**Folding quadcopter frame with electric retracting legs**

**Who and why**
- Electricity utilities and public survey offices inspect lines and sites from the air. They buy frames by tender and fit their own motors, camera and flight electronics.
- Crews carry the aircraft by car and on foot. Fixed legs spoil the pictures.

**Goals**
- 3,000 frames a year, at a middle price.
- 600 mm between opposite motor axes; propellers up to 381 mm.
- Arms fold and unfold by hand without tools, with less than 20 N at the motor.
- Folded, with motors on and propellers off, it fits a box 750 × 320 × 300 mm inside.
- Legs rise or lower within 7 s on one receiver channel, and stay down without power.
- Legs up, a camera hanging 60 mm or more below the hub has a level view beneath them to both sides.
- On the ground, a camera mount 160 mm tall fits under its rails.

**Mass and loads**
- Frame 750 g; buyer's equipment 2.25 kg; take-off 3 kg.
- 15 N of thrust per motor.
- Landing at 3 g, shared by both legs.

**Must fit**
- Motors up to 40 mm across and 40 mm tall, with M3 holes on 16 × 19, 19 × 25 or 25 mm circles, or three on 32 mm. Each has three 16 AWG leads with 3.5 mm plugs, which must reach the hub.
- Camera mounts that grip two 10 mm rails at 60 mm centres.
- Strapped battery, 14.8 to 25.2 V, XT60 plug, 60 A to four speed controllers. It must shift for balance.

**Use**
- Dry weather, −10 to 40 °C.
- Tenders ask that an arm, leg or leg drive can be changed with hand tools.

**Maker**
- General light-engineering shop with machining, moulding, sheet, laminate and electronics work; suppliers for castings, extrusions, rubber, springs, gears and finishing.

---

**What the brief comes down to**

- Flight: 15 N upward at each motor, 300 mm from the centre.
- Landing: 3 kg × 9.81 × 3 / 2 = 44 N upward on each leg.
- Payload: 2.25 kg is 22 N, or 66 N at 3 g.
- Neighbouring motors stand 600/√2 = 424 mm apart, so 381 mm propellers clear each other by 43 mm.

**Decisions**

1. **Arms fold sideways, in the plane of the hub.** Fixed arms make a frame 493 mm square, too wide for the box. Arms that fold downward would put the whole thrust moment on a short hinge and its stop. Folding sideways, the thrust runs into solid material and the catch only resists swinging. Each arm turns 44° about a pivot at x and y = ±23 mm. Exactly parallel, the 45 mm wide motor mounts would lie 1 mm apart, so each arm stops 1° short and the motors end up 55 mm apart.

2. **Two plates, 21 mm apart, hold each arm at two places.** The pivot is 32.5 mm from the centre and the clip 82 mm. Thrust gives 15 × 218 / 49.5 = 66 N down at the pivot and 81 N up at the clip. With a single plate, one of these two forces would pull on fastenings instead of pressing on a plate. Aluminium sleeves space the plates and serve as pivots, so tightening a screw cannot pinch the arm.

3. **Arm tubes are 16 mm carbon with a 1 mm wall.** The moment at the clip is 15 × 218 = 3,270 N mm, and a section modulus of 166 mm³ gives 20 MPa. Stiffness decides the size: at 70 GPa the tube bends 0.7 mm at the motor. A 12 mm tube with the same wall would save about 5 g an arm but bend 1.7 mm. Carbon is usual in this class, and the skids are carbon too. Aluminium with a 0.8 mm wall would cost less, but make arms and skids about 38 g heavier in a frame that is already over its mass. The legs stay 6061 aluminium, because they need pressed cross pins.

4. **A moulded C-clip is both stop and lock.** Its upper jaw is solid and passes thrust to the top board. Its lower jaw is a spring with a barb that bends about 1 mm to let the tube through. I estimate release at 8 to 14 N at the motor, depending on friction. A double clip at each end of the hub holds the folded arms.

5. **The roof of the hub is also the power board.** It is 2 mm FR4 with 3 oz copper, battery plus underneath and ground on top. A separate distribution board would add mass and another layer. The lower plate and motor plates are also FR4, which is stiff and cannot short the wiring. Phenolic laminate does for the rails and battery tray.

6. **Motor leads run inside the arms.** The moulded mount clamps the tube over 28 mm. A duct 12 mm wide and 5.6 mm high joins the tube to the tray under the motor, so a 3.5 mm plug passes there. The tightest place is beside the pivot sleeve: (14 − 5) / 2 = 4.5 mm. Slots and holes in the motor plate take the listed patterns.

7. **Each leg has a screw actuator, not a geared motor at its hinge.** The skid stands 39.3 mm outboard of the hinge, so a landing puts 44 × 39.3 = 1,730 N mm on the hinge. A hinge gearbox would take that on its teeth. An M3 × 0.5 screw locks by friction and needs no power or brake. On a 16.5 mm lever, the rod sees 1,730 / 16.5 = 105 N.

8. **The motor is small because the screw does the work.**
   - Raising: even with all 72 g of the leg counted at the skid, the rod needs under 5 N.
   - Available: an N20 motor at 5 V stalls at 1.9 mN m. Two 26:7 stages give 13.8:1, and at 76% the screw gets 20 N mm. At 0.7 N mm per newton the rod stalls at 28 N, or about 21 N with poor grease.
   - Time: 36.7 mm of stroke is 73 turns, or 5.5 s at 800 rpm.

9. **The gearbox is a metal unit inside a moulded case.** Gear centres are only 4.95 mm apart, too fine to trust to a moulding. Two brass plates on two pillars hold them. The case locates this unit by its thrust plate alone. A landing presses that plate on ledges about 0.6 mm deep, at 105 / 19 mm² = 5.5 MPa.

10. **The lowered leg is pressed on a solid stop.** The socket meets a web in the hinge bracket, so the screw takes up the play. Fingers on the bracket steady the leg fore and aft. Hall switches mark both ends of the stroke without contact.

11. **Battery and camera share two rails.** These are 10 mm tubes at 60 mm centres in rubber grommets. The grommets have a 9.8 mm bore, a light enough grip for a hand to slide the tray. With nothing else to hold the rails in the hub, camera and battery could slide out in flight, so each rail has a split aluminium stop ring clamped round it outside both of its hub hangers. The ring is 15 mm across and cannot pass the hanger's 14 mm bore. A screw pull of 100 N at a friction of 0.2 holds 40 N, against the 33 N that the payload would put on each rail at 3 g.

**Making 3,000 a year**

- Glass-filled nylon mouldings: clips, root blocks, motor mounts, hangers, brackets, tees and cases. Red front and black rear parts share tools. Moulded walls have draft, and holes across the pull need side pins.
- Routed laminate: plates and tray. Inside corners are rounded for the cutter.
- Sawn tube: arms, legs, skids and rails. One jig drills all three pin holes in a leg, which sets the rod's lever and the skid's direction.
- Sawn aluminium extrusion: stop rings, then slit, drilled and tapped.
- Milled aluminium: sockets, collars and anchors, with reamed pivot holes. Collars and anchors are 7075 for their small threaded sections.
- Gearbox: turned and hobbed gears, stamped and reamed plates, and a headed screw with a rolled thread.
- Compression-moulded EPDM: feet and grommets.
- Bought: motors, magnets, washers, spring pins, connectors, inserts, screws and nuts.

**Wiring**

- Two battery wires pass through strain-relief grommets to the top board.
- A fused battery tap feeds a controller with its own 5 V regulator between the rear arms. A flat three-core lead with a keyed plug runs to each actuator, with slack for its swing.
- The main 60 A path has no fuse, since a blown one would stop the rotors in flight. Nothing then breaks a short, so no top board may be ordered until its copper is laid out clear of all screws, sleeves and anchors, which join its two faces.

**Assembly and service**

1. Clamp each mount to its tube, square to the pivot hole; nothing else keys it. Slide on the clip and bond the root block.
2. Build the legs, then the gearboxes, and close the actuators.
3. Fit hangers, brackets and controller to the lower plate.
4. Lay in park clips, arms and sleeves; solder the power wires; close with the top board and anchors.
5. Hang the legs, pin the actuators, plug in the leads, then hold the battery tray underneath and slide the rails through all eight hangers and clamp on their stop rings.

A leg or actuator comes off by two shoulder screws; an actuator's lead is also unplugged and freed from its stick-on clamp on the lower plate. An arm needs the top board lifted, and the battery wires soldered to it must first be freed from their grommets in the lower plate.

**Check against the brief**

| Target | Verdict |
|---|---|
| 3,000 a year | Processes suit it |
| Middle price | Not costed; to be done before release |
| 600 mm; 381 mm propellers | Met; 43 mm between propellers |
| Folding by hand, under 20 N | To be tested; estimate 8 to 14 N |
| Box 750 × 320 × 300 mm | Met: 656 × 274 × 264 mm with 40 mm tall motors and legs down |
| Legs within 7 s, one channel | To be tested; estimate 5.5 s |
| Legs stay down unpowered | Met at rest: the thread rises 3.4°, so friction above 0.06 locks it; vibration to be tested |
| Camera view | Met; the lowest raised leg part is 36 mm below the hub, the camera 60 mm |
| 160 mm under the rails | Met: 189 mm under the bare rails, 184 mm at the front hangers |
| Frame 750 g | Missed; estimate 820 g, to be reworked with the top board's copper (about 45 g on two full faces) |
| 2.25 kg within 3 kg take-off | Missed by about 70 g, plus any copper not yet counted |
| 15 N thrust | Tube holds: 20 MPa, where carbon tube bears over 300; whole hub to be tested, with an estimated 3.5 mm lift at the motor |
| 3 g landing | To be tested through the mouldings and gearbox |
| Motors, leads and rails | Motors met: all four hole patterns, and 55 mm between folded 40 mm motors. Rails met: 10 mm at 60 mm. Leads not shown: try insulated plugs past the pivot sleeve, and thin it if they jam |
| Battery voltage, plug and shifting | XT60 met. Voltage not shown: the regulator must be chosen for over 25.2 V. The tray slides 18 mm each way between the hub's hangers, but only grommets hold it in flight; if they slip, it needs its own stop rings |
| 60 A | Heating to be tested |
| Dry, −10 to 40 °C | To be tested, chiefly cold grease and clip friction |
| Repair with hand tools | Met for leg and leg drive; arm to be tested, since soldered wires hold the top board |

Weak spots still open:

- The actuators are greased but not sealed; if dust gets in, the rod needs a wiper.
- The gears have little tooth overlap, to be worked out at the plates' 0.05 mm tolerance.
- An outward pull on a lowered skid is multiplied about 11 times at the rod, so the frame must not be lifted by one skid. With all 3 kg pulling straight outward the rod would see about 340 N, for which rod and gearbox must be calculated.

Mass must come down by about 70 g, plus any copper not yet counted, before release. Carbon legs would give at most 11 g of it, at a higher price and with bushed pin holes; the rest must come out of the hub plates and motor mounts, worked out against the lift at the motor and the heat of 60 A in the top board. The model does not yet include any of these changes: it still has aluminium legs and the heavier hub plates and motor mounts, and it lacks the copper layout of the top board.

design.py (build123d, millimetres) builds the pieces and their assembly, and ends with product, the parts list, where each made piece names the folder of its shop programs. Its other words: bodies: what moves as one, the first standing still; joins: how the copies of a body hold; joints: a tree, each at 0 in the pose drawn; stops: copies that meet at the end of a range; loops: pins that close a linkage; couples: gears, screws, belts and cables; followers: pushed along until they touch; cables: drawn only; order: each copy with the way it comes from, and how far; show: about six seconds of the product at work; limbs: a latch, tab or flap that bends as part of its piece; carries: the load of its use; yearly: how many are made in a year; spec: the ratings, loads, sizes and flows of such a product; drives: what moves each axis; tools: tool points with their payload; tolerances: datums, sizes and fits that matter, by piece. Part 1 of 3:

FILE: design.py
"""Folding carbon quadcopter frame, 600 mm between opposite motors, with two electric retracting legs.

The red arms (-x) are the front, so the left leg stands at -y. Motors, propellers and battery are the buyer's."""

import math

from build123d import *


DRAFT = 0.6  # degrees, on moulded walls
M3_CLEAR, M25_CLEAR, M25_SEAT = 3.2, 2.7, 4.8
EDGE = 0.3  # chamfers and lead-ins on machined pieces
INSERT_D, INSERT_L, INSERT_HOLE = 3.5, 4, 5.1  # M2.5 heat-set inserts

# Tubes
TUBE_D, TUBE_BORE, ARM_BORE = 16, 14.4, 14  # aluminium legs and carbon arms
THIN_D, THIN_BORE, SKID_BORE = 10, 8.4, 8  # laminate rails and carbon skids
CLAMP_BORE = TUBE_D + 0.05  # slides on the tube until its screws close it
PIN_D, PIN_L, SOCKET_PIN_L = 2, 4, 10  # spring pins that place and clock socket, collar and T on the leg

# Legs. In a leg's frame the hinge is the origin, X is its axis, Y runs up the leg and Z outward.
SPLAY, LEG_SWING = 15, 78
LEG_LENGTH = 193  # hinge to skid
LEG_OFFSET = 11  # the tube's axis lies so far inboard of the hinge
HINGE_Y, HINGE_DROP = 88, 7.5
HINGE_D, HINGE_L, EYE_D, SHOULDER_PLAY, SHOULDER_SEAT = 4, 20, 3, 0.03, 0.05  # shoulder screws run in reamed eyes, and sit in moulded forks
HINGE_HOLE, EYE_HOLE = HINGE_D + SHOULDER_SEAT, EYE_D + SHOULDER_SEAT
SOCKET_D, SOCKET_TOP, SOCKET_END, SOCKET_FLOOR = 22, 5, 25, 2.5
TANG_W, TANG_R = 11, 4
SOCKET_PIN_AT, TEE_PIN_AT = 17, 17  # from the hinge and from the skid
SOCKET_EAR, SOCKET_SCREW_AT, SOCKET_SCREWS, SOCKET_SEAT = 17.5, 13.8, (10.5, 19.5), 2.4
SOCKET_BLEND, SOCKET_SLIT_AT, SLIT = 5.5, 2, 1
COLLAR_AT, COLLAR_D, COLLAR_H, COLLAR_LUG, COLLAR_BLEND = 101, 20, 7, 10, 3.2
COLLAR_SCREW_AT, EYE_OFFSET, FORK_W, FORK_DEPTH = 12.6, 20.5, 4.8, 5
TEE_D, TEE_H, TEE_FLOOR, TEE_L, TEE_END_D, TEE_MID_D = 20, 29, 6.5, 37, 13.5, 15
TEE_EAR_X, TEE_EAR_Y, TEE_EAR_D, TEE_EAR_H = 10.8, 25.5, 6.4, 6.2
SKID_L = 280
FOOT_D, FOOT_L, FOOT_NECK_D, FOOT_RIB_D, FOOT_END = 19, 20, 13.2, 16, 2
FOOT_BORE, BOND = 9.5, 0.1  # rubber grips a 10 mm tube; a bond line is so thick
LEG_TUBE_AT = SOCKET_TOP + SOCKET_FLOOR
LEG_TUBE_L = LEG_LENGTH - TEE_FLOOR - LEG_TUBE_AT
LEG_PINS = (SOCKET_PIN_AT, COLLAR_AT, LEG_LENGTH - TEE_PIN_AT)

# Heights
HINGE_Z = FOOT_D / 2 + LEG_LENGTH * math.cos(math.radians(SPLAY)) + LEG_OFFSET * math.sin(math.radians(SPLAY))
PLATE_T, HUB_GAP, BOARD_T = 2, 21, 2
LOWER_Z = HINGE_Z + HINGE_DROP
DECK_Z = LOWER_Z + PLATE_T
ARM_Z = DECK_Z + HUB_GAP / 2
BOARD_Z = DECK_Z + HUB_GAP
TOP_Z = BOARD_Z + BOARD_T

# Hub plates: a quarter of the outline, half of a side window, and a corner window
HUB_QUARTER = [(94, 19), (98.5, 24), (98.5, 56), (84, 56), (61.5, 76), (58.5, 74), (27.5, 90), (25, 93)]
SIDE_WINDOW = [(40.5, 9), (56.5, 19.5), (65, 13), (63, 6)]
CORNER_WINDOW = [(34, 34), (53.5, 43.5), (43.5, 53.5)]
CENTRE_WINDOW = [(25, 10.5), (10.5, 25)]
HUB_CORNER_R, WINDOW_R = 1.6, 2
DECK_HOLE_R, SPARE_HOLES = 34, [(84, 22), (84, 36)]  # for the buyer's flight controller and antenna mast
ESC_PADS, ESC_PAD_D = [(74, 46), (67, 53)], 5  # plus and minus for 16 AWG, on the top face only: the arms sweep underneath
SLEEVE_D = 5
LEAD_NOTCH, LEAD_NOTCH_Y = (23, 5), 90.5  # in the lower plate's edge, behind each actuator

# Arms. In a mount's frame the motor axis is Z and the tube's axis is X.
WHEELBASE, ARM_ANGLES = 600, (135, 225, 315, 45)
FOLD, PARK_SPLAY = 44, 1  # folded arms stay a little apart: 55 mm between motors, whose bells are 47 at most
FOLD_WAYS = (1, -1, 1, -1)  # each arm folds toward the rails
PIVOT = 23
PIVOT_R = PIVOT * math.sqrt(2)
ROOT_BACK, ROOT_FRONT, ROOT_D, ROOT_PAD, ROOT_PLAY, PIVOT_HOLE, TUBE_HOLE = 9, 20, 19.6, 8, 0.2, 5.15, 5.4  # the block turns on the sleeve, the tube clears it
CLIP_R, CLIP_W, CLIP_SCREW, CLIP_BACK, CLIP_PEG, CLIP_LUG_W = 82, 18, 15.4, 18.5, 20.5, 5
JAW_ROOT, JAW_T, JAW_BELLY, JAW_SLOT, JAW_LIP, JAW_PLAY = 12, 3, 1.7, 2, 6.2, 0.06  # the lower jaw tapers from its root to under the tube
BARB_ANGLE, BARB_PRELOAD = 26, 0.25  # past the bottom of the tube, and so far into it
PARK_X, PARK_W, PARK_PEG, PEG_D, PEG_HOLE = 88, 12, 8, 2, 2.1
PARK_Y = PIVOT + (PARK_X - PIVOT) * math.tan(math.radians(PARK_SPLAY))
TUBE_END, CLAMP_END, CLAMP_W, CLAMP_H, CLAMP_FACET, CLAMP_GAP = -42, -70, 10.6, 10.4, 4.8, 0.6
CLAMP_TIP, STEP_X, NECK_D, NECK_L = -30.5, -32.9, 20, 6
DUCT_W, DUCT_TOP = 12, 3.4  # the way of the motor leads under the cap, 5.6 high over the floor of the tray
RIM_Z, TRAY_BOTTOM, TRAY_WALL = 3.5, -4, 1.8
TRAY_HALF = [(37.5, 10.5), (29, 19.6), (8, 22), (7.5, 22.5), (-18, 22.5), (-18.5, 22), (-26, 21), (-33, 15.5), (-38, 9)]
NOSE_X, NOSE_TOP, NOSE_CROWN = 25, 7.5, [(32, 8), (26.6, 13.8), (25.2, 14)]
MOTOR_PLATE_HALF = [(24.8, 19.2), (8, 21.2), (-21, 21.2), (-33, 16.2), (-39.6, 16.2), (-39.6, 10.6), (-32.4, 7.3), (-29.8, 3.6)]
NOSE_SCREW, CAP_SCREW, CLAMP_SCREW = (19, 16.4), (-36.5, 13.3), (-63, 11.3)
BOSS_D, BOSS_H, EAR_D, EAR_TOP, EAR_SEAT = 6.8, 6.1, 7.6, 7, 4.5
SHAFT_HOLE, MOTOR_CIRCLES = 10, (16, 19, 25, 32)  # M3 motor patterns: 16 x 19, 19 x 19, 19 x 25, 25 x 25, and a triangle on 32
LEAD_SLOTS, LEAD_SLOT_W, LEAD_SLOT_L = (-22.5, 19), 6, 20
ARM_TUBE_L = round(WHEELBASE / 2 + TUBE_END - PIVOT_R + ROOT_BACK, 1)

# Payload rails: the gimbal standard, two 10 mm tubes at 60 mm centres
RAIL_PITCH, RAIL_L, RAIL_SHIFT = 60, 285, -4
HANGER_H, HANGER_W, HANGER_T, HANGER_BORE, HANGER_SCREW, HANGER_PILOT = 12, 20, 4.4, 14, 7.3, 1.75
HANGER_X, TRAY_HANGER_X, HANGER_PILOT_L = 76, 50, 7.2
GROMMET_D, GROMMET_LIP, GROMMET_BORE = 16, 1.5, 9.8  # light enough a grip for a hand to slide the tray
RAIL_STOP_D, RAIL_STOP_W, RAIL_STOP_LUG, RAIL_STOP_END, RAIL_STOP_SCREW_AT, RAIL_STOP_BLEND = 15, 5, 8, 11.5, 9, 0.5  # too wide for a hanger's bore
RAIL_STOP_X = HANGER_X + HANGER_T / 2 + GROMMET_LIP + RAIL_STOP_W / 2
BATTERY_TRAY_QUARTER = [(60, 40), (54, 46)]
STRAP_SLOT_X, STRAP_SLOT_Y, STRAP_SLOT, TRAY_WINDOW, TRAY_WINDOW_X = 24, 39, (24, 4), (48, 24), 28
BATTERY_PAD, BATTERY_PAD_Y = (116, 12), 19  # two strips of foam, which run under both straps
TRAY_SCREW_HEAD, TRAY_SINK_D = 4.2, 4.4  # the heads lie 0.1 under the face that the battery is strapped to
RAIL_Z = LOWER_Z - HANGER_H
TRAY_Z = RAIL_Z - HANGER_H - PLATE_T

# Brackets of the legs
STACK_X, STACK_Y, BRACKET_SCREW = 16, 86.5, (15, 72)
FLANGE_T, CHEEK_PLAY, CHEEK_R = 2, 0.15, 4.5
CHEEK_T = (HINGE_L - TANG_W) / 2 - CHEEK_PLAY
STOP_REACH = (25, 28)  # from the hinge: the back of the lowered socket bears here on a web between the cheeks
GUIDE_Y, GUIDE_DROP = (56, 62, 68), 28  # fingers that catch a lowered leg in a fore-and-aft knock
ANCHOR_T, ANCHOR_BOSS_D, ANCHOR_BAR, ANCHOR_LUG_W, ANCHOR_BLEND = 4, 8, (87, 92.5), 5, 2.6
ANCHOR_Y, ANCHOR_DROP, ANCHOR_LUG_R, EYE_R = 99, 2.6, 3, 3.5
ANCHOR_Z = TOP_Z - ANCHOR_DROP

# Actuator. In its frame the upper eye is the origin, the rod leaves along -Y and Z is outward; stations count down from the eye.
CASE_TOP, CASE_WIDE_END, CASE_TAPER_END, CASE_END, CASE_NOSE = 4.3, 37, 50, 81, 85
CASE_W, CASE_NARROW_W, CASE_WALL = 20, 11, 1.2
OUTER_H, OUTER_NARROW_H, INNER_H = 6.25, 5.4, 8.9
CASE_FORK, CASE_FORK_W = 5.3, 12
SPIGOT_D, RING_BORE, RING_D, ROD_D, ROD_PLAY = 10.35, 10.5, 12.2, 8, 0.25
CASE_HEAD, CASE_BLOCK_END, CASE_PEG_AT, CASE_PEG_D = 2.2, 19, 16, 2  # the wall under the fork, and the blocks beside the motor
CASE_SCREW_X, CASE_SCREWS, CASE_BOSS, CASE_PAD = 7.9, (10, 31.9), 3.6, 0.6
MOTOR_D, MOTOR_FLAT, MOTOR_L, MOTOR_FACE, MOTOR_BOSS, MOTOR_SHAFT, MOTOR_SHAFT_L = 12, 10, 15, 23, 4, 1, 3.3  # N20 can
MOTOR_BOSS_HOLE = MOTOR_BOSS + 0.03
MOTOR_TAIL_D, MOTOR_TAIL_L, TAIL_PLAY = 5, 1.4, 0.5  # the rear bearing stands clear in a recess of the case, and takes no thrust
MOTOR_SCREW_X, MOTOR_SCREW_D, MOTOR_SCREW_HOLE, MOTOR_TAP_L = 4.5, 1.6, 1.7, 2.2  # the N20 face
MODULE, PINION_TEETH, WHEEL_TEETH, SHIFT, BACKLASH = 0.3, 7, 26, 0.55, 0.03  # the shift keeps the hob from undercutting the pinions
PINION_D, WHEEL_D = 2.9, 8.1  # over the tips: short teeth keep the pinions from running to a point
LAY_R, LAY_ANGLE = MODULE * (PINION_TEETH + WHEEL_TEETH) / 2, -35  # the lay shaft stands aside from the motor screws
LAY_PLACE = (LAY_R * math.cos(math.radians(LAY_ANGLE)), LAY_R * math.sin(math.radians(LAY_ANGLE)))
STAGE = WHEEL_TEETH / PINION_TEETH
PINION_L, WHEEL_T, WHEEL_BORE, SEAT_D = 2, 1.5, 2, 2.05  # both seats are toothed or knurled, and bite into their wheel
KNURL = 0.012
LAY_START, LAY_L, LAY_JOURNAL, LAY_SEAT, JOURNAL_D, JOURNAL_HOLE = 23.05, 6.4, 1, 2.15, 1.22, 1.25
FINE_EDGE = 0.15  # lead-ins in the gearbox
GEAR_PLATE_W, GEAR_PLATE_H, GEAR_PLATE_R, FRONT_PLATE_T, THRUST_PLATE_T, SLOT_PLAY = 16.4, 9.9, 0.8, 1, 1.5, 0.1
PILLARS, PILLAR_D, PILLAR_HOLE, PILLAR_PRESS, TENON_L = [(6.2, 2.5), (-6.2, -2.5)], 3, 2, 0.02, 0.95  # they tie both plates into one gearbox
OUTPUT_AT, THRUST_PLATE_AT, ROD_ROOM_AT, WIRE_X = 26.7, 28.55, 33.7, -5.25
PILLAR_L = THRUST_PLATE_AT - MOTOR_FACE - FRONT_PLATE_T
SCREW_D, SCREW_PITCH, SCREW_L, THREAD_L, SCREW_WIRE = 3, 0.5, 50, 43.5, 2.7  # M3
SCREW_JOURNAL, SCREW_HOLE, THRUST_D, THRUST_T = 2.46, 2.5, 4.8, 1.2  # the screw's collar runs between the thrust plate and a washer
WASHER_D, WASHER_T = 6, 0.5  # DIN 433
THRUST_AT = THRUST_PLATE_AT + THRUST_PLATE_T + 0.05
WASHER_AT = THRUST_AT + THRUST_T + 0.05
NUT_HEAD, NUT_FLATS, NUT_SHANK, NUT_PLAIN, NUT_D, NUT_PITCH = 1.5, 7, 8, 3.6, 6, 0.75  # screws into the rod, M6 x 0.75
MAGNET_D, MAGNET_T, MAGNET_EDGE, MAGNET_HOLE = 2, 1, 2, 2.05  # in the wall of the rod; it works the limit switches
ROD_L, ROD_BORE, ROD_BORE_L, ROD_TIP, ROD_TANG, ROD_TANG_L = 54.5, NUT_D - NUT_PITCH, 41.5, 4, 4, 5
ROD_SLOT_W, ROD_SLOT, ROD_SLOT_DEPTH, ROD_NOSE = 3, (15.5, 41), 2.2, 1.5
ROD_SEAT, ROD_THREAD_END = 6.1, 10  # the pilot of the nut, and the end of its thread
STRIP_Z, STRIP_T, STRIP_START, STRIP_END, STRIP_W, STRIP_HEAD_W, STRIP_HEAD_END = 5.9, 0.8, 33.9, 79.5, 7.8, 14, 39.5  # switch board
SWITCH_REACH = 2  # a Hall switch is on while the magnet is within so much of it
LEAD_AT, LEAD_X, WIRE_PITCH, WIRE_HOLE = 37, 4.4, 1.9, 0.7  # where the lead and the motor's wires meet the board

# Gear controller, taped to the lower plate between the rear arms
CONTROL_X, CONTROL_L, CONTROL_W, CONTROL_R, CONTROL_T = 62, 38, 26, 2, 1.6
TAPE_T, TAPE_SIZE, TAPE_R, TAPE_X = 3, (18, 22), 2, 6
PLUG_PITCH, PLUG_H = 2.5, 9.8
LEG_SOCKETS, RADIO_SOCKET, POWER_SOCKET = [(-15.5, -6), (-15.5, 6)], (-8, -6), (-8, 6)
BATTERY_PADS, TAP_PADS = (-75, 10), (69, 2)  # under the top board, minus at -y and plus at +y
XT60_L, XT60_H, XT60_PITCH, XT60_X, XT60_DROP = 16, 8, 7.2, -104, 17  # the battery plug hangs on its wires ahead of the hub, between the rails
WIRE_D, WIRE_GROMMET, WIRE_GROMMET_HOLE = 4, (-56, 6), 7  # the battery wires are locked in the lower plate by strain-relief grommets
CORE_D, LEAD_LIFT, LEAD_LANE, LEAD_CLAMP_AT, LEAD_CLAMP_Y = 0.8, 0.8, 2, 8, 33  # an actuator's flat lead of three cores, clamped on case and lower plate
CONTROL_Z = DECK_Z + TAPE_T


def actuator_line(swing):
    """Length between the eyes and lean from the vertical, with the leg raised by swing."""
    a, out = math.radians(SPLAY + swing), EYE_OFFSET - LEG_OFFSET
    dy = HINGE_Y + COLLAR_AT * math.sin(a) + out * math.cos(a) - ANCHOR_Y
    dz = ANCHOR_Z - HINGE_Z + COLLAR_AT * math.cos(a) - out * math.sin(a)
    return math.hypot(dy, dz), math.degrees(math.atan2(dy, dz))


EXTENDED, LEAN = actuator_line(0)
RETRACTED, LEAN_UP = actuator_line(LEG_SWING)
STROKE = EXTENDED - RETRACTED
MAGNET_AT = EXTENDED - ROD_L + MAGNET_EDGE
SWITCHES_AT = (MAGNET_AT - STROKE - SWITCH_REACH, MAGNET_AT)  # up trips as the stroke ends; down is on from 2 mm before the stop

UP = (Align.CENTER, Align.CENTER, Align.MIN)
DOWN = (Align.CENTER, Align.CENTER, Align.MAX)


# ---------------------------------------------------------------- outlines

def both_sides(half):
    """A closed outline from its half at +y."""
    return [*half, *[(x, -y) for x, y in reversed(half)]]


def four_quarters(quarter):
    half = [*quarter, *[(-x, y) for x, y in reversed(quarter)]]
    return both_sides(half)


def corners(x, y):
    return [(x, y), (-x, y), (-x, -y), (x, -y)]


def pair(x, y):
    return [(x, y), (x, -y)]


def turned(points, angle):
    c, s = math.cos(math.radians(angle)), math.sin(math.radians(angle))
    return [(x * c - y * s, x * s + y * c) for x, y in points]


def outline(points, radius=0):
    """A face through the points, with its corners rounded."""
    if sum(a[0] * b[1] - b[0] * a[1] for a, b in zip(points, [*points[1:], points[0]])) < 0:
        points = points[::-1]
    with BuildSketch() as face:
        Polygon(*points, align=None)
        if radius:
            fillet(face.vertices(), radius)
    return face.sketch


def beside_arm(offset):
    """The place at each arm's clip, so far from the tube on the side away from the fold."""
    return [turned([(CLIP_R, -way * offset)], angle)[0] for angle, way in zip(ARM_ANGLES, FOLD_WAYS)]


def hanger_holes(x):
    return [*corners(x, RAIL_PITCH / 2 - HANGER_SCREW), *corners(x, RAIL_PITCH / 2 + HANGER_SCREW)]


PARK_SCREWS = [(PARK_X, 0), (-PARK_X, 0)]
PARK_PEGS = [(PARK_X, PARK_PEG), (-PARK_X, -PARK_PEG)]


def hub_face(window_angles=(0, 90, 180, 270)):
    with BuildSketch() as face:
        add(outline(four_quarters(HUB_QUARTER), HUB_CORNER_R))
        add(outline(four_quarters(CENTRE_WINDOW), WINDOW_R), mode=Mode.SUBTRACT)
        for angle in window_angles:
            add(outline(turned(both_sides(SIDE_WINDOW), angle), WINDOW_R), mode=Mode.SUBTRACT)
        for angle in range(0, 360, 90):
            add(outline(turned(CORNER_WINDOW, angle), HUB_CORNER_R), mode=Mode.SUBTRACT)
    return face.sketch


def gear_face(teeth, shift, tip_d):
    """Involute teeth at 20 degrees, the first of them on +X."""
    pressure, pitch = math.radians(20), MODULE * teeth / 2
    base, tip, root = pitch * math.cos(pressure), tip_d / 2, pitch - MODULE * (1.25 - shift)
    involute = lambda a: math.tan(a) - a
    at_base = (MODULE * (math.pi / 2 + 2 * shift * math.tan(pressure)) - BACKLASH) / (2 * pitch) + involute(pressure)
    half = lambda r: at_base - involute(math.acos(min(base / r, 1)))
    polar = lambda r, a: (r * math.cos(a), r * math.sin(a))
    radii, step = (root, pitch, tip), 2 * math.pi / teeth
    with BuildSketch() as face:
        with BuildLine():
            for a in (k * step for k in range(teeth)):
                ThreePointArc(*[polar(r, a - half(r)) for r in radii])
                Line(polar(tip, a - half(tip)), polar(tip, a + half(tip)))
                ThreePointArc(*[polar(r, a + half(r)) for r in reversed(radii)])
                Line(polar(root, a + half(root)), polar(root, a + step - half(root)))
        make_face()
    return face.sketch


# ---------------------------------------------------------------- hub

BOARD_M3 = [*corners(PIVOT, PIVOT), *corners(STACK_X, STACK_Y), *pair(0, DECK_HOLE_R), (DECK_HOLE_R, 0), (-DECK_HOLE_R, 0)]
BOARD_M25 = [*beside_arm(CLIP_SCREW), *PARK_SCREWS, *[p for hole in SPARE_HOLES for p in corners(*hole)]]


def make_top_board():
    """Roof of the hub and power distributor in one."""
    with BuildPart() as board:
        extrude(hub_face(), BOARD_T)
        with Locations(*BOARD_M3):
            Hole(M3_CLEAR / 2)
        with Locations(*BOARD_M25):
            Hole(M25_CLEAR / 2)
    return board.part


def make_lower_plate():
    with BuildPart() as plate:
        with BuildSketch() as plan:
            add(hub_face((90, 270)))  # front and rear stay whole, for the battery wires and the gear controller
            with Locations(*pair(0, LEAD_NOTCH_Y + LEAD_NOTCH[1] / 2)):
                RectangleRounded(*LEAD_NOTCH, HUB_CORNER_R, mode=Mode.SUBTRACT)
        extrude(plan.sketch, PLATE_T)
        with Locations(*pair(*WIRE_GROMMET)):
            Hole(WIRE_GROMMET_HOLE / 2)
        with Locations(*corners(PIVOT, PIVOT), *corners(STACK_X, STACK_Y), *corners(*BRACKET_SCREW)):
            Hole(M3_CLEAR / 2)
        with Locations(*beside_arm(CLIP_SCREW), *PARK_SCREWS, *hanger_holes(HANGER_X)):
            Hole(M25_CLEAR / 2)
        with Locations(*beside_arm(CLIP_PEG), *PARK_PEGS):
            Hole(PEG_HOLE / 2)
    return plate.part


def make_sleeve():
    """Spaces the plates, and is the pivot of an arm."""
    with BuildPart() as sleeve:
        Cylinder(SLEEVE_D / 2, HUB_GAP, align=UP)
        chamfer(sleeve.edges().filter_by(GeomType.CIRCLE), EDGE)
        Hole(M3_CLEAR / 2)
    return sleeve.part


def jaw_face(back):
    """A C round a tube at the origin, open to -X. The upper jaw is solid and takes the thrust. The lower one is a tapered spring, drawn free:
    its barb presses the tube into the C, and bends down 1 mm to let it pass."""
    r, top = TUBE_D / 2 + JAW_PLAY, HUB_GAP / 2
    barb = turned([(0, BARB_PRELOAD - TUBE_D / 2)], -BARB_ANGLE)[0]
    on_seat = lambda y: (math.sqrt(r * r - y * y), y)
    under = -r - JAW_BELLY
    floor, roof, slot_end = under + JAW_T, under + JAW_T + JAW_SLOT, JAW_ROOT - JAW_SLOT / 2
    with BuildSketch() as face:
        with BuildLine():
            Polyline((0, r), (barb[0], r), (-JAW_LIP, r + 0.7), (-JAW_LIP, top), (back, top), (back, -top), (JAW_ROOT + 0.7, -top), (JAW_ROOT, under), (0, under),
                     (-JAW_LIP, -r - 0.8), (-JAW_LIP, -r), barb)
            ThreePointArc(barb, (0, -r), on_seat(floor - 0.6))
            Line(on_seat(floor - 0.6), (slot_end, floor))
            ThreePointArc((slot_end, floor), (JAW_ROOT, floor + JAW_SLOT / 2), (slot_end, roof))
            Line((slot_end, roof), on_seat(roof))
            ThreePointArc(on_seat(roof), (r, 0), (0, r))
        make_face()
    return face.sketch


def jaw_core():
    """The hollow behind the C, which evens its walls."""
    top = HUB_GAP / 2
    return outline([(5.8, top - 1.8), (JAW_ROOT + 0.6, top - 1.8), (JAW_ROOT + 0.6, -2.2), (10, -2.2), (10, 2.4)], 0.6)


def make_arm_clip():
    """Stop and catch of an unfolded arm. The tube lies along Z, and Y is up."""
    top = HUB_GAP / 2
    with BuildPart() as clip:
        extrude(jaw_face(CLIP_BACK), CLIP_W / 2)
        draft(clip.faces().filter_by(Plane.XY, reverse=True), Plane.XY, DRAFT)
        extrude(outline([(CLIP_BACK - 1, 2 - top), (CLIP_PEG + 2, 2 - top), (CLIP_PEG + 2, -top), (CLIP_BACK - 1, -top)]), CLIP_LUG_W / 2, taper=DRAFT)
        extrude(Plane.XY.offset(CLIP_W / 2) * jaw_core(), JAW_BELLY / 2 - CLIP_W / 2, taper=DRAFT, mode=Mode.SUBTRACT)
        with BuildSketch(Plane.XY.offset(CLIP_W / 2)) as cores:  # either side of the screw
            add(outline([(JAW_ROOT + 2.2, top - 1.8), (CLIP_BACK - 1.6, top - 1.8), (CLIP_BACK - 1.6, 1.8 - top), (JAW_ROOT + 3.2, 1.8 - top), (JAW_ROOT + 2.2, -4)], 0.6))
        extrude(cores.sketch, M25_CLEAR - CLIP_W / 2, taper=DRAFT, mode=Mode.SUBTRACT)
        mirror(about=Plane.XY)
        with Locations(Plane.XZ.offset(top - 0.5)):
            with Locations((CLIP_PEG, 0)):
                Cylinder(PEG_D / 2, PLATE_T + 0.3, align=UP)
            with Locations((CLIP_SCREW, 0)):
                Hole(M25_CLEAR / 2)
    return clip.part


def make_park_clip():
    """Holds two folded arms side by side; its draft leaves room for their splay."""
    top, web = HUB_GAP / 2, PARK_Y - JAW_ROOT - 3
    with BuildPart() as clip:
        with BuildSketch() as section:
            with Locations((-PARK_Y, 0)):
                add(jaw_face(PARK_Y))
                add(jaw_core(), mode=Mode.SUBTRACT)
            with Locations((-web / 2 - 1.5, 0)):
                RectangleRounded(web - 3, HUB_GAP - 4, 1, mode=Mode.SUBTRACT)
            mirror(about=Plane.YZ)
        extrude(section.sketch, PARK_W / 2)
        draft(clip.faces().filter_by(Plane.XY, reverse=True), Plane.XY, PARK_SPLAY)
        mirror(about=Plane.XY)
        with Locations(Plane.XZ.offset(top - 0.5)):
            with Locations((PARK_PEG, 0)):
                Cylinder(PEG_D / 2, PLATE_T + 0.3, align=UP)
            Hole(M25_CLEAR / 2)
    return clip.part


def make_hanger():
    """Carries a rail in a grommet, under the hub or over the battery tray. The rail lies along Z."""
    with BuildPart() as hanger:
        with BuildSketch() as section:
            Circle(HANGER_W / 2)
            Rectangle(HANGER_W, HANGER_H, align=(Align.CENTER, Align.MIN))
        extrude(section.sketch, HANGER_T / 2, both=True, taper=DRAFT)
        Hole(HANGER_BORE / 2)
        chamfer(hanger.edges().filter_by(GeomType.CIRCLE).filter_by(lambda e: abs(e.radius - HANGER_BORE / 2) < 1e-3), 0.4)
        with Locations(Plane.ZX.offset(HANGER_H)):
            with Locations(*pair(0, HANGER_SCREW)):
                Hole(HANGER_PILOT / 2, HANGER_PILOT_L)
    return hanger.part


def make_grommet():
    with BuildPart() as grommet:
        Cylinder(GROMMET_D / 2, HANGER_T + 2 * GROMMET_LIP)
        fillet(grommet.edges().filter_by(GeomType.CIRCLE), 0.8)
        with BuildSketch() as groove:
            Circle(GROMMET_D)
            Circle(HANGER_BORE / 2, mode=Mode.SUBTRACT)
        extrude(groove.sketch, HANGER_T / 2, both=True, mode=Mode.SUBTRACT)
        Hole(GROMMET_BORE / 2)
    return grommet.part


def make_battery_tray():
    """The battery's face is on top, as it is routed."""
    with BuildPart() as tray:
        with BuildSketch():
            add(outline(four_quarters(BATTERY_TRAY_QUARTER), 4))
            with Locations(*corners(STRAP_SLOT_X, STRAP_SLOT_Y)):
                SlotOverall(*STRAP_SLOT, mode=Mode.SUBTRACT)  # for 20 mm straps
            with Locations((TRAY_WINDOW_X, 0), (-TRAY_WINDOW_X, 0)):
                RectangleRounded(*TRAY_WINDOW, 6, mode=Mode.SUBTRACT)
        extrude(amount=PLATE_T)
        with Locations(*[(*place, PLATE_T) for place in hanger_holes(TRAY_HANGER_X)]):
            CounterSinkHole(M25_CLEAR / 2, TRAY_SINK_D / 2, counter_sink_angle=90)
    return tray.part


def foam_pad(size):
    with BuildPart() as pad:
        with BuildSketch():
            RectangleRounded(*size, TAPE_R)
        extrude(amount=TAPE_T)
    return pad.part


def make_battery_pad():
    return foam_pad(BATTERY_PAD)


def tube(d, bore, length):
    with BuildPart() as piece:
        with BuildSketch():
            Circle(d / 2)
            Circle(bore / 2, mode=Mode.SUBTRACT)
        extrude(amount=length)
    return piece.part


def make_rail():
    return tube(THIN_D, THIN_BORE, RAIL_L)


def make_stop_ring():
    """Clamps on a rail outside a hub hanger, so that the rail cannot slide out. The rail lies along Z."""
    with BuildPart() as ring:
        with BuildSketch() as section:
            Circle(RAIL_STOP_D / 2)
            Rectangle(RAIL_STOP_LUG, RAIL_STOP_END, align=(Align.CENTER, Align.MIN))
            fillet(section.vertices().filter_by(lambda v: 1 < v.Y < RAIL_STOP_D / 2), RAIL_STOP_BLEND)
        extrude(section.sketch, RAIL_STOP_W / 2, both=True)
        Hole((THIN_D + 0.05) / 2)
        Box(SLIT, RAIL_STOP_D, 2 * RAIL_STOP_W, align=(Align.CENTER, Align.MIN, Align.CENTER), mode=Mode.SUBTRACT)
        with Locations(Plane.YZ):
            with Locations((RAIL_STOP_SCREW_AT, 0)):
                Cylinder(2.5 / 2, RAIL_STOP_LUG, align=DOWN, mode=Mode.SUBTRACT)  # M2.5
                Cylinder(M25_CLEAR / 2, RAIL_STOP_LUG, align=UP, mode=Mode.SUBTRACT)
    return ring.part


# ---------------------------------------------------------------- arms

def make_arm_tube():
    with BuildPart() as arm:
        add(tube(TUBE_D, ARM_BORE, ARM_TUBE_L))
        with Locations(Plane.YZ):
            with Locations((0, ROOT_BACK)):
                Hole(TUBE_HOLE / 2, TUBE_D)
    return arm.part


def make_root_block():
    """Bonded on the tube's inner end; its flats slide between the plates, and the motor leads leave by its open back."""
    lean = math.tan(math.radians(DRAFT))
    with BuildPart() as block:
        with BuildSketch(Plane.YZ) as pads:
            Rectangle(ROOT_PAD, HUB_GAP - ROOT_PLAY)
        extrude(pads.sketch, ROOT_FRONT, taper=DRAFT)
        extrude(pads.sketch, -ROOT_BACK, taper=DRAFT)
        for r, slope, mode in ((ROOT_D / 2, -lean, Mode.ADD), ((TUBE_D + 2 * BOND) / 2, lean, Mode.SUBTRACT)):
            with BuildSketch() as section:
                add(outline([(-ROOT_BACK, 0), (-ROOT_BACK, r + slope * ROOT_BACK), (0, r), (ROOT_FRONT, r + slope * ROOT_FRONT), (ROOT_FRONT, 0)]))
            revolve(section.sketch, Axis.X, mode=mode)
        Hole(PIVOT_HOLE / 2)
    return block.part


def clamp_hull():
    """The faceted outside of the upper half of a tube clamp, with its bevelled tip and its round neck."""
    foot = [(CLAMP_TIP, 3.3), (CLAMP_TIP - 2.5, 6.8), (TUBE_END + 1, CLAMP_W), (CLAMP_END, CLAMP_W)]
    with BuildPart() as hull:
        extrude(outline(both_sides(foot)), CLAMP_H - CLAMP_FACET, taper=2 * DRAFT)
        extrude(hull.faces().sort_by(Axis.Z)[-1], CLAMP_FACET, taper=42)
        with BuildSketch():
            neck, mouth = NECK_D / 2, CLAMP_END + 0.2
            add(outline([(mouth, 0), (mouth + 0.2, neck - 0.6), (mouth + 0.8, neck), (mouth + NECK_L, neck), (mouth + NECK_L, 0)]))
        revolve(axis=Axis.X, revolution_arc=180)
    return hull.part


def tube_seat():
    """The room for the tube, and beyond its shoulder a funnel that leads the motor's wires to the duct."""
    r = TUBE_D / 2
    with BuildPart() as seat:
        with BuildSketch():
            add(outline([(CLAMP_END - 1, 0), (CLAMP_END - 1, r + 0.4), (CLAMP_END, r + 0.4), (CLAMP_END + 0.4, r), (TUBE_END, r), (TUBE_END + 0.15, r - 1), (CLAMP_TIP - 4.5, 4), (CLAMP_TIP - 2.5, 0)]))
        revolve(axis=Axis.X)
    return seat.part


def lead_duct():
    """Runs from the funnel out under the cap's tip: three 16 AWG leads pass side by side, or a 3.5 mm bullet plug beside two."""
    with BuildPart() as duct:
        with BuildSketch(Plane.YZ.offset(TUBE_END + 2)) as section:
            add(outline([(DUCT_W / 2 + 0.2, -1), (DUCT_W / 2, DUCT_TOP), (-DUCT_W / 2, DUCT_TOP), (-DUCT_W / 2 - 0.2, -1)]))
            fillet(section.vertices().group_by(Axis.Y)[-1], 1)
        extrude(amount=CLAMP_TIP - TUBE_END)
    return duct.part


def make_mount_body():
    depth, floor = RIM_Z - TRAY_BOTTOM, TRAY_BOTTOM + TRAY_WALL
    nose = [*TRAY_HALF[:2], (NOSE_X, 19.9)]
    room = [(NOSE_X - TRAY_WALL, 12.5), (NOSE_SCREW[0] - 3.6, 12.5), (NOSE_SCREW[0] - 3.6, 19.2), (8, 20.3), (-25.3, 19.4), (-32, 14), (-32, 9), (-35, DUCT_W / 2), (TUBE_END + 2, DUCT_W / 2 - 0.5)]
    with BuildPart() as body:
        # the tray, drafted down from its rim
        with BuildSketch(Plane.XY.offset(RIM_Z)) as rim:
            add(outline(both_sides(TRAY_HALF)))
        extrude(rim.sketch, -depth, taper=2 * DRAFT)
        with BuildSketch(Plane.XZ) as step:  # the cap's feet stand here
            add(outline([(CLAMP_END, 0), (STEP_X, 0), (STEP_X + 0.2, 2 * RIM_Z), (CLAMP_END, 2 * RIM_Z)]))
        extrude(step.sketch, 2 * NOSE_X, both=True, mode=Mode.SUBTRACT)
        # the nose
        with BuildSketch(Plane.XY.offset(RIM_Z)) as foot:
            add(outline(both_sides(nose)))
        with BuildSketch(Plane.XY.offset(NOSE_TOP)) as crown:
            add(outline(both_sides(NOSE_CROWN)))
        loft([foot.sketch, crown.sketch], ruled=True)
        # the lower half of the clamp, and its bosses
        add(mirror(clamp_hull(), Plane.XY, mode=Mode.PRIVATE))
        for place, d, height in ((CAP_SCREW, BOSS_D, BOSS_H), (CLAMP_SCREW, EAR_D, EAR_TOP)):
            with BuildSketch() as bosses:
                with Locations(*pair(*place)):
                    Circle(d / 2)
            extrude(bosses.sketch, -height, taper=2 * DRAFT)
        # rooms
        with BuildSketch(Plane.XY.offset(RIM_Z)) as pocket:
            add(outline(both_sides(room), 1))
        extrude(pocket.sketch, floor - RIM_Z, taper=2 * DRAFT, mode=Mode.SUBTRACT)
        with BuildSketch(Plane.XY.offset(TRAY_BOTTOM)) as hollow:
            add(outline(both_sides([(35.5, 9.7), (28.2, 17.6), (NOSE_X + 1.6, 17.8)])))
        extrude(hollow.sketch, depth - 0.3, taper=2 * DRAFT, mode=Mode.SUBTRACT)
        add(tube_seat(), mode=Mode.SUBTRACT)
        # openings in the floor for the motor's screws and for cooling
        with BuildSketch(Plane.XY.offset(floor)) as openings:
            Circle(SHAFT_HOLE / 2 + 1.5)
            with PolarLocations(MOTOR_CIRCLES[2] / 2, 4, 45):
                Circle(3.3)
            with Locations((LEAD_SLOTS[0] - 4, 0)):
                SlotOverall(LEAD_SLOT_L - 4, LEAD_SLOT_W - 1, rotation=90)
        extrude(openings.sketch, -TRAY_WALL, taper=2 * DRAFT, mode=Mode.SUBTRACT)
        with Locations(*[(*p, RIM_Z) for p in pair(*NOSE_SCREW)], *pair(*CAP_SCREW), *pair(*CLAMP_SCREW)):
            Cylinder(INSERT_D / 2, INSERT_HOLE, align=DOWN, mode=Mode.SUBTRACT)
    return body.part


def make_clamp_cap():
    with BuildPart() as cap:
        add(clamp_hull())
        with BuildSketch() as ears:
            with Locations(*pair(*CLAMP_SCREW)):
                Circle(EAR_D / 2)
        extrude(ears.sketch, EAR_TOP, taper=2 * DRAFT)
        with BuildSketch() as feet:
            with Locations((CAP_SCREW[0], 0)):
                SlotCenterToCenter(2 * CAP_SCREW[1], BOSS_D, rotation=90)
        extrude(feet.sketch, RIM_Z, taper=2 * DRAFT)
        with Locations((TUBE_END + 1.5, 0, 0)):  # the gap that the clamp screws close
            Box(40, 40, CLAMP_GAP, align=(Align.MAX, Align.CENTER, Align.MIN), mode=Mode.SUBTRACT)
        add(tube_seat(), mode=Mode.SUBTRACT)
        add(lead_duct(), mode=Mode.SUBTRACT)
        with Locations(*pair(*CAP_SCREW), *pair(*CLAMP_SCREW)):
            Hole(M25_CLEAR / 2)
        with Locations(*[(*p, EAR_SEAT) for p in pair(*CLAMP_SCREW)]):
            Cone(2.4, 2.55, CLAMP_H, align=UP, mode=Mode.SUBTRACT)
    return cap.part


def make_motor_plate():
    with BuildPart() as plate:
        with BuildSketch():
            add(outline(both_sides(MOTOR_PLATE_HALF), HUB_CORNER_R))
            for x in LEAD_SLOTS:  # bowed round the motor
                sweep_angle = math.degrees((LEAD_SLOT_L - LEAD_SLOT_W) / abs(x))
                with BuildLine(mode=Mode.PRIVATE) as bow:
                    CenterArc((0, 0), abs(x), (180 if x < 0 else 0) - sweep_angle / 2, sweep_angle)
                SlotArc(bow.edge(), LEAD_SLOT_W, mode=Mode.SUBTRACT)
            Circle(SHAFT_HOLE / 2, mode=Mode.SUBTRACT)
            for small, large, start in ((*MOTOR_CIRCLES[:2], 90), (*MOTOR_CIRCLES[1:3], 135)):
                with PolarLocations((small + large) / 4, 2, start):
                    SlotCenterToCenter((large - small) / 2, M3_CLEAR, mode=Mode.SUBTRACT)
        extrude(amount=PLATE_T)
        for circle, count, start in zip(MOTOR_CIRCLES[1:], (2, 2, 3), (0, 45, 60)):
            with PolarLocations(circle / 2, count, start):
                Hole(M3_CLEAR / 2)
        with Locations(*pair(*NOSE_SCREW), *pair(*CAP_SCREW)):
            Hole(M25_CLEAR / 2)
    return plate.part


# ---------------------------------------------------------------- legs

def make_hinge_bracket():
    """Under the lower plate. The origin lies on its top face over the hinge, and -Y is outward."""
    back, toe, front = (HINGE_Y - y for y in GUIDE_Y)
    inner, lean = TANG_W / 2 + CHEEK_PLAY, GUIDE_DROP * math.tan(math.radians(DRAFT))
    with BuildPart() as bracket:
        with BuildSketch(Plane.YZ) as side:
            add(outline([(-CHEEK_R - 0.15, 0), (-CHEEK_R, -HINGE_DROP), (0, -HINGE_DROP - CHEEK_R), (front - 0.3, -HINGE_DROP - CHEEK_R - 2), (front, -GUIDE_DROP), (toe, -GUIDE_DROP), (back, 0)]))
            with Locations((0, -HINGE_DROP)):
                Circle(CHEEK_R)
            fillet(side.vertices().group_by(Axis.Y)[0], 2)
        extrude(side.sketch, TANG_W, both=True)
        with BuildSketch(Plane.XZ) as cheeks:
            add(outline([(inner, 0), (inner + CHEEK_T, 0), (inner + CHEEK_T - lean, -GUIDE_DROP), (inner + lean, -GUIDE_DROP)]))
            mirror(about=Plane.YZ)
        extrude(cheeks.sketch, 2 * back, both=True, mode=Mode.INTERSECT)
        with BuildSketch(Plane.YZ) as stop:  # its end lies flat on the lowered socket
            near, far = ((y, z - HINGE_DROP) for y, z in turned([(reach, -SOCKET_TOP) for reach in STOP_REACH], -SPLAY))
            add(outline([(near[0] - lean, 0), near, far, (far[0] + lean, 0)]))
        extrude(stop.sketch, inner + 1, both=True)
        with BuildSketch() as flange:
            half = [(STACK_X + 4, -CHEEK_R - 0.3), (STACK_X + 4, HINGE_Y - BRACKET_SCREW[1] + 3), (inner + CHEEK_T + 1.5, back + 1)]
            add(outline([*half, *[(-x, y) for x, y in reversed(half)]], 2))
            with Locations((0, HINGE_Y - LEAD_NOTCH_Y)):  # the way of the actuator's lead
                Rectangle(2 * inner - 0.4, CHEEK_R, align=(Align.CENTER, Align.MAX), mode=Mode.SUBTRACT)
        extrude(flange.sketch, -FLANGE_T, taper=DRAFT)
        with Locations(*[(side * x, HINGE_Y - y) for side in (1, -1) for x, y in ((STACK_X, STACK_Y), BRACKET_SCREW)]):
            Hole(M3_CLEAR / 2)
        with Locations(Plane.YZ):
            with Locations((0, -HINGE_DROP)):
                Hole(HINGE_HOLE / 2, HINGE_L)
    return bracket.part


def socket_section():
    """Round the tube at the origin: the hinge rib toward +Y, the clamp ears toward -Y."""
    with BuildSketch() as face:
        Circle(SOCKET_D / 2)
        add(outline([(TANG_W / 2, -SOCKET_EAR), (TANG_W / 2, LEG_OFFSET + TANG_R), (-TANG_W / 2, LEG_OFFSET + TANG_R), (-TANG_W / 2, -SOCKET_EAR)]))
        fillet(face.vertices().filter_by(lambda v: abs(math.hypot(v.X, v.Y) - SOCKET_D / 2) < 1e-3 and abs(abs(v.X) - TANG_W / 2) < 1e-3), SOCKET_BLEND)
    return face.sketch


def make_leg_socket():
    """The tube's axis is Z, which points down the leg from the hinge's level; +Y is outward."""
    with BuildPart() as socket:
        with BuildSketch(Plane.XY.offset(SOCKET_TOP)):
            add(socket_section())
        extrude(amount=SOCKET_END - SOCKET_TOP)
        with BuildSketch(Plane.YZ):
            with Locations((LEG_OFFSET, 0)):
                Circle(TANG_R)
                Rectangle(2 * TANG_R, SOCKET_TOP, align=(Align.CENTER, Align.MIN))
        extrude(amount=TANG_W / 2, both=True)
        with Locations((0, 0, LEG_TUBE_AT)):
            Cylinder(CLAMP_BORE / 2, SOCKET_END, align=UP, mode=Mode.SUBTRACT)
        chamfer(socket.edges().filter_by(GeomType.CIRCLE).group_by(Axis.Z)[-1].filter_by(lambda e: abs(e.radius - CLAMP_BORE / 2) < 1e-3), EDGE)
        with Locations((0, -SOCKET_SLIT_AT, 0)):
            Box(SLIT, SOCKET_EAR, 2 * SOCKET_END, align=(Align.CENTER, Align.MAX, Align.MIN), mode=Mode.SUBTRACT)
        with Locations((0, 0, SOCKET_PIN_AT)):
            Cylinder(PIN_D / 2, SOCKET_D, rotation=(-90, 0, 0), align=UP, mode=Mode.SUBTRACT)
        with Locations(Plane.YZ):
            with Locations((LEG_OFFSET, 0)):
                Hole(HINGE_D / 2, TANG_W)
            with Locations(*[(-SOCKET_SCREW_AT, z) for z in SOCKET_SCREWS]):
                Cylinder(2.5 / 2, TANG_W, align=DOWN, mode=Mode.SUBTRACT)  # M2.5
                Cylinder(M25_CLEAR / 2, TANG_W, align=UP, mode=Mode.SUBTRACT)
                with Locations((0, 0, SOCKET_SEAT)):
                    Cylinder(M25_SEAT / 2, TANG_W, align=UP, mode=Mode.SUBTRACT)
    return socket.part


def make_leg_tube():
    """One jig drills it for the pins of socket, collar and T, which sets the lever of the rod and lines the skid up with the hinge."""
    with BuildPart() as leg:
        add(tube(TUBE_D, TUBE_BORE, LEG_TUBE_L))
        with Locations(Plane.XZ):
            with Locations(*[(0, s - LEG_TUBE_AT) for s in LEG_PINS]):
                Hole(PIN_D / 2, TUBE_D)
    return leg.part


def collar_section():
    with BuildSketch() as face:
        Circle(COLLAR_D / 2)
        Rectangle(COLLAR_LUG, EYE_OFFSET + COLLAR_H / 2, align=(Align.CENTER, Align.MIN))
        fillet(face.vertices().filter_by(lambda v: 0 < v.Y < COLLAR_D / 2), COLLAR_BLEND)
    return face.sketch


def make_collar():
    """Clamps on the leg, and takes the actuator's rod in its fork."""
    with BuildPart() as collar:
        extrude(collar_section(), COLLAR_H / 2, both=True)
        with BuildSketch(Plane.YZ):
            with Locations((EYE_OFFSET, 0)):
                Rectangle(COLLAR_H, 2 * COLLAR_H, align=(Align.MIN, Align.CENTER))
                Circle(COLLAR_H / 2, mode=Mode.SUBTRACT)
        extrude(amount=COLLAR_LUG, both=True, mode=Mode.SUBTRACT)
        Hole(CLAMP_BORE / 2)
        chamfer(collar.edges().filter_by(GeomType.CIRCLE).filter_by(lambda e: abs(e.radius - CLAMP_BORE / 2) < 1e-3), EDGE)
        Box(SLIT, EYE_OFFSET, 2 * COLLAR_H, align=(Align.CENTER, Align.MIN, Align.CENTER), mode=Mode.SUBTRACT)
        with Locations((0, EYE_OFFSET - FORK_DEPTH, 0)):
            Box(FORK_W, EYE_OFFSET, 2 * COLLAR_H, align=(Align.CENTER, Align.MIN, Align.CENTER), mode=Mode.SUBTRACT)
        Cylinder(PIN_D / 2, COLLAR_D, rotation=(90, 0, 0), align=UP, mode=Mode.SUBTRACT)
        with Locations(Plane.YZ):
            with Locations((EYE_OFFSET, 0)):
                Hole(EYE_D / 2, COLLAR_LUG)
            with Locations((COLLAR_SCREW_AT, 0)):
                Cylinder(2.5 / 2, COLLAR_LUG, align=DOWN, mode=Mode.SUBTRACT)  # M2.5
                Cylinder(M25_CLEAR / 2, COLLAR_LUG, align=UP, mode=Mode.SUBTRACT)
    return collar.part


def tee_slit():
    """Runs from the top of the T down into the skid's bore, so that two screws can draw it shut on the leg."""
    lean = TEE_H * math.tan(math.radians(DRAFT))
    with BuildPart() as slit:
        with BuildSketch(Plane.YZ):
            add(outline(both_sides([(0, SLIT / 2), (2 * TEE_H, SLIT / 2 + 2 * lean)])))
        extrude(amount=TEE_L, both=True)
    return slit.part


def make_tee():
    """The skid lies along X and the leg along +Y."""
    with BuildPart() as tee:
        with BuildSketch():
            with BuildLine():
                Polyline((-TEE_L / 2, TEE_END_D / 2), (-TEE_L / 2, 0), (TEE_L / 2, 0), (TEE_L / 2, TEE_END_D / 2))
                ThreePointArc((TEE_L / 2, TEE_END_D / 2), (0, TEE_MID_D / 2), (-TEE_L / 2, TEE_END_D / 2))
            make_face()
        revolve(axis=Axis.X)
        with BuildSketch():
            with BuildLine():
                Polyline((TEE_D / 2, TEE_FLOOR - 2), (TEE_D / 2, TEE_H), (0, TEE_H), (0, -3), (5, -3))
                RadiusArc((5, -3), (TEE_D / 2, TEE_FLOOR - 2), -9)
            make_face()
        revolve(axis=Axis.Y)
        with BuildSketch() as ears:
            with Locations((TEE_EAR_X, TEE_EAR_Y), (-TEE_EAR_X, TEE_EAR_Y)):
                Circle(TEE_EAR_D / 2)
        extrude(ears.sketch, TEE_EAR_H, both=True, taper=2 * DRAFT)
        with Locations(Plane.ZX.offset(TEE_FLOOR)):
            Cylinder(CLAMP_BORE / 2, TEE_H, align=UP, mode=Mode.SUBTRACT)
        Cylinder(THIN_D / 2 + BOND, 2 * TEE_L, rotation=(0, 90, 0), mode=Mode.SUBTRACT)
        mouths = tee.edges().filter_by(GeomType.CIRCLE).filter_by(lambda e: abs(e.radius - THIN_D / 2 - BOND) < 1e-3 or abs(e.radius - CLAMP_BORE / 2) < 1e-3 and e.center().Y > TEE_H - 1)
        chamfer(mouths, 0.4)
        add(tee_slit(), mode=Mode.SUBTRACT)
        with Locations((0, TEE_PIN_AT)):
            Cylinder(PIN_D / 2, TEE_D, align=DOWN, mode=Mode.SUBTRACT)
        with Locations((TEE_EAR_X, TEE_EAR_Y), (-TEE_EAR_X, TEE_EAR_Y)):
            Cylinder(M25_CLEAR / 2, TEE_D, align=DOWN, mode=Mode.SUBTRACT)
            Cylinder(1, TEE_D, align=UP, mode=Mode.SUBTRACT)  # pilot of a 2.5 thread-forming screw
    return tee.part


def make_skid():
    return tube(THIN_D, SKID_BORE, SKID_L)


def make_foot():
    """Its mouth lies at z = 0."""
    mid, neck, rib, tread, bore = FOOT_L / 2, FOOT_NECK_D / 2, FOOT_RIB_D / 2, FOOT_D / 2, FOOT_BORE / 2
    ribs = [(rib - 0.8, 0), (rib, 0.8), (rib, 2), (neck, 3.2), (neck, mid - 4.6), (tread, mid - 2.4)]
    with BuildPart() as foot:
        with BuildSketch(Plane.XZ) as section:
            add(outline([(bore, 0.6), (bore + 0.6, 0), *ribs, *[(r, FOOT_L - z) for r, z in reversed(ribs)], (0, FOOT_L), (0, FOOT_L - FOOT_END), (bore, FOOT_L - FOOT_END)]))
            fillet(section.vertices().filter_by(lambda v: v.X > neck - 0.1 and 1 < v.Y < FOOT_L - 1), 0.6)
        revolve(axis=Axis.Z)
    return foot.part


# ---------------------------------------------------------------- actuator

def anchor_plan():
    """The orange bar and its lug, seen from above; the origin lies over the eye and -Y is outward."""
    inner, outer = (ANCHOR_Y - y for y in ANCHOR_BAR)
    boss_y, r = ANCHOR_Y - STACK_Y, ANCHOR_BOSS_D / 2
    with BuildSketch() as face:
        add(outline([(STACK_X + r, boss_y), (STACK_X + r, outer + 2), (STACK_X + r - 2, outer), (2 - STACK_X - r, outer), (-STACK_X - r, outer + 2), (-STACK_X - r, boss_y), (-STACK_X, boss_y), (-STACK_X, inner), (STACK_X, inner), (STACK_X, boss_y)]))
        with Locations((STACK_X, boss_y), (-STACK_X, boss_y)):
            Circle(r)
        with Locations((0, -EYE_R)):
            Rectangle(ANCHOR_LUG_W, outer + EYE_R + 1, align=(Align.CENTER, Align.MIN))
        fillet(face.vertices().filter_by(lambda v: abs(v.Y - inner) < 1e-3 or abs(v.Y - outer) < 1e-3 and abs(v.X) < ANCHOR_LUG_W), ANCHOR_BLEND)
    return face.sketch

def make_anchor():
    """Lies on the top board's edge, z = 0, and hangs the actuator from its lug."""
    with BuildPart() as anchor:
        extrude(anchor_plan(), ANCHOR_T)
        with BuildSketch(Plane.YZ) as lug:
            Rectangle(2 * EYE_R, ANCHOR_DROP + EYE_R, align=(Align.CENTER, Align.MAX))
            fillet(lug.vertices().group_by(Axis.Y)[0], ANCHOR_LUG_R)
        extrude(amount=ANCHOR_LUG_W / 2, both=True)
        with BuildSketch(Plane.YZ):
            add(outline([(-EYE_R, ANCHOR_T), (-EYE_R, 0), (ANCHOR_T - EYE_R, ANCHOR_T)]))
        extrude(amount=ANCHOR_LUG_W, both=True, mode=Mode.SUBTRACT)
        with Locations((STACK_X, ANCHOR_Y - STACK_Y), (-STACK_X, ANCHOR_Y - STACK_Y)):
            Hole(3 / 2)  # M3
        with Locations(Plane.YZ):
            with Locations((0, -ANCHOR_DROP)):
                Hole(EYE_D / 2, ANCHOR_LUG_W)
    return anchor.part


def case_plan(stations):
    """A symmetric outline from (half width, station) pairs."""
    return outline([*[(x, -s) for x, s in stations], *[(-x, -s) for x, s in reversed(stations)]])


def case_half(way, height, narrow_height):
    """What both halves of the actuator's case share: shell, spigot, rooms, slots and seats. way: 1 above the split, -1 below."""
    wide, narrow = CASE_W / 2, CASE_NARROW_W / 2
    room, channel, boss = wide - CASE_WALL, (ROD_D + ROD_PLAY) / 2 + 0.05, CASE_SCREW_X - CASE_BOSS / 2 + 0.05
    plate, slot_start, slot_end = GEAR_PLATE_W / 2 + SLOT_PLAY, THRUST_PLATE_AT - SLOT_PLAY, THRUST_PLATE_AT + THRUST_PLATE_T + SLOT_PLAY  # at the split: the draft takes half of this play
    rooms = [
        ([(boss, CASE_TOP + CASE_HEAD), (boss, CASE_BLOCK_END), (room, CASE_BLOCK_END), (room, OUTPUT_AT - 0.1)], height - CASE_WALL),
        ([(plate - 0.3, OUTPUT_AT - 1), (plate - 0.3, slot_start + 0.5)], WHEEL_D / 2 + 0.3),
        ([(room, ROD_ROOM_AT), (room, CASE_WIDE_END - 0.2), (channel, CASE_TAPER_END - 0.2), (channel, CASE_END - CASE_WALL)], narrow_height - CASE_WALL),
    ]
    with BuildPart() as case:
        extrude(case_plan([(wide - 1, CASE_TOP), (wide, CASE_TOP + 1), (wide, CASE_WIDE_END), (narrow, CASE_TAPER_END), (narrow, CASE_END)]), way * (height - 0.6), taper=DRAFT)
        extrude(case.faces().sort_by(Axis.Z)[-1 if way > 0 else 0], 0.6, taper=45)
        if narrow_height < height:
            with BuildSketch(Plane.YZ):
                add(outline([(-CASE_WIDE_END + 0.5, height), (-CASE_WIDE_END - 1.5, narrow_height), (-CASE_NOSE, narrow_height), (-CASE_NOSE, height)]))
            extrude(amount=wide, both=True, mode=Mode.SUBTRACT)
        with BuildSketch():
            add(outline([(0, -CASE_END + 0.5), (SPIGOT_D / 2, -CASE_END + 0.5), (SPIGOT_D / 2, -CASE_NOSE + 0.3), (SPIGOT_D / 2 - 0.3, -CASE_NOSE), (0, -CASE_NOSE)]))
        revolve(axis=Axis((0, 0, 0), (0, -way, 0)), revolution_arc=180)
        # rooms for motor, gears and rod, and the one slot that places the gearbox by its thrust plate, with a lead-in
        for stations, depth in rooms:
            extrude(case_plan(stations), way * depth, taper=DRAFT, mode=Mode.SUBTRACT)
        extrude(case_plan([(plate, slot_start), (plate, slot_end)]), way * (GEAR_PLATE_H / 2 + SLOT_PLAY), taper=DRAFT, mode=Mode.SUBTRACT)
        extrude(case_plan([(plate + 0.2, slot_start - 0.2), (plate + 0.2, slot_end + 0.2)]), way * 0.5, taper=30, mode=Mode.SUBTRACT)
        # half-round recess of the motor's tail, and seats of washer, screw and rod: (diameter, from, to)
        for d, start, end in (
            (MOTOR_TAIL_D + 2 * TAIL_PLAY, MOTOR_FACE - MOTOR_L - MOTOR_TAIL_L - TAIL_PLAY, MOTOR_FACE - MOTOR_L),
            (WASHER_D + 0.2, THRUST_AT - 0.5, WASHER_AT + WASHER_T + 0.05),
            (SCREW_D + 0.4, WASHER_AT, ROD_ROOM_AT + 1),
            (ROD_D + ROD_PLAY, CASE_END - 2, CASE_NOSE + 1),
        ):
            with Locations((0, -start, 0)):
                Cylinder(d / 2, end - start, rotation=(90, 0, 0), align=UP, mode=Mode.SUBTRACT)
    return case.part


CASE_SCREW_PLACES = [(side * CASE_SCREW_X, -s) for s in CASE_SCREWS for side in (1, -1)]
CASE_PEG_PLACES = [(side * CASE_SCREW_X, -CASE_PEG_AT) for side in (1, -1)]


def make_outer_case():
    with BuildPart() as case:
        add(case_half(1, OUTER_H, OUTER_NARROW_H))
        with Locations(*CASE_SCREW_PLACES):
            Cylinder(0.7, OUTER_H - CASE_WALL, align=UP, mode=Mode.SUBTRACT)  # pilots of 1.7 thread-forming screws
        with Locations(*CASE_PEG_PLACES):
            Cone(CASE_PEG_D / 2 - 0.1, CASE_PEG_D / 2, 1.5, align=DOWN)
    return case.part
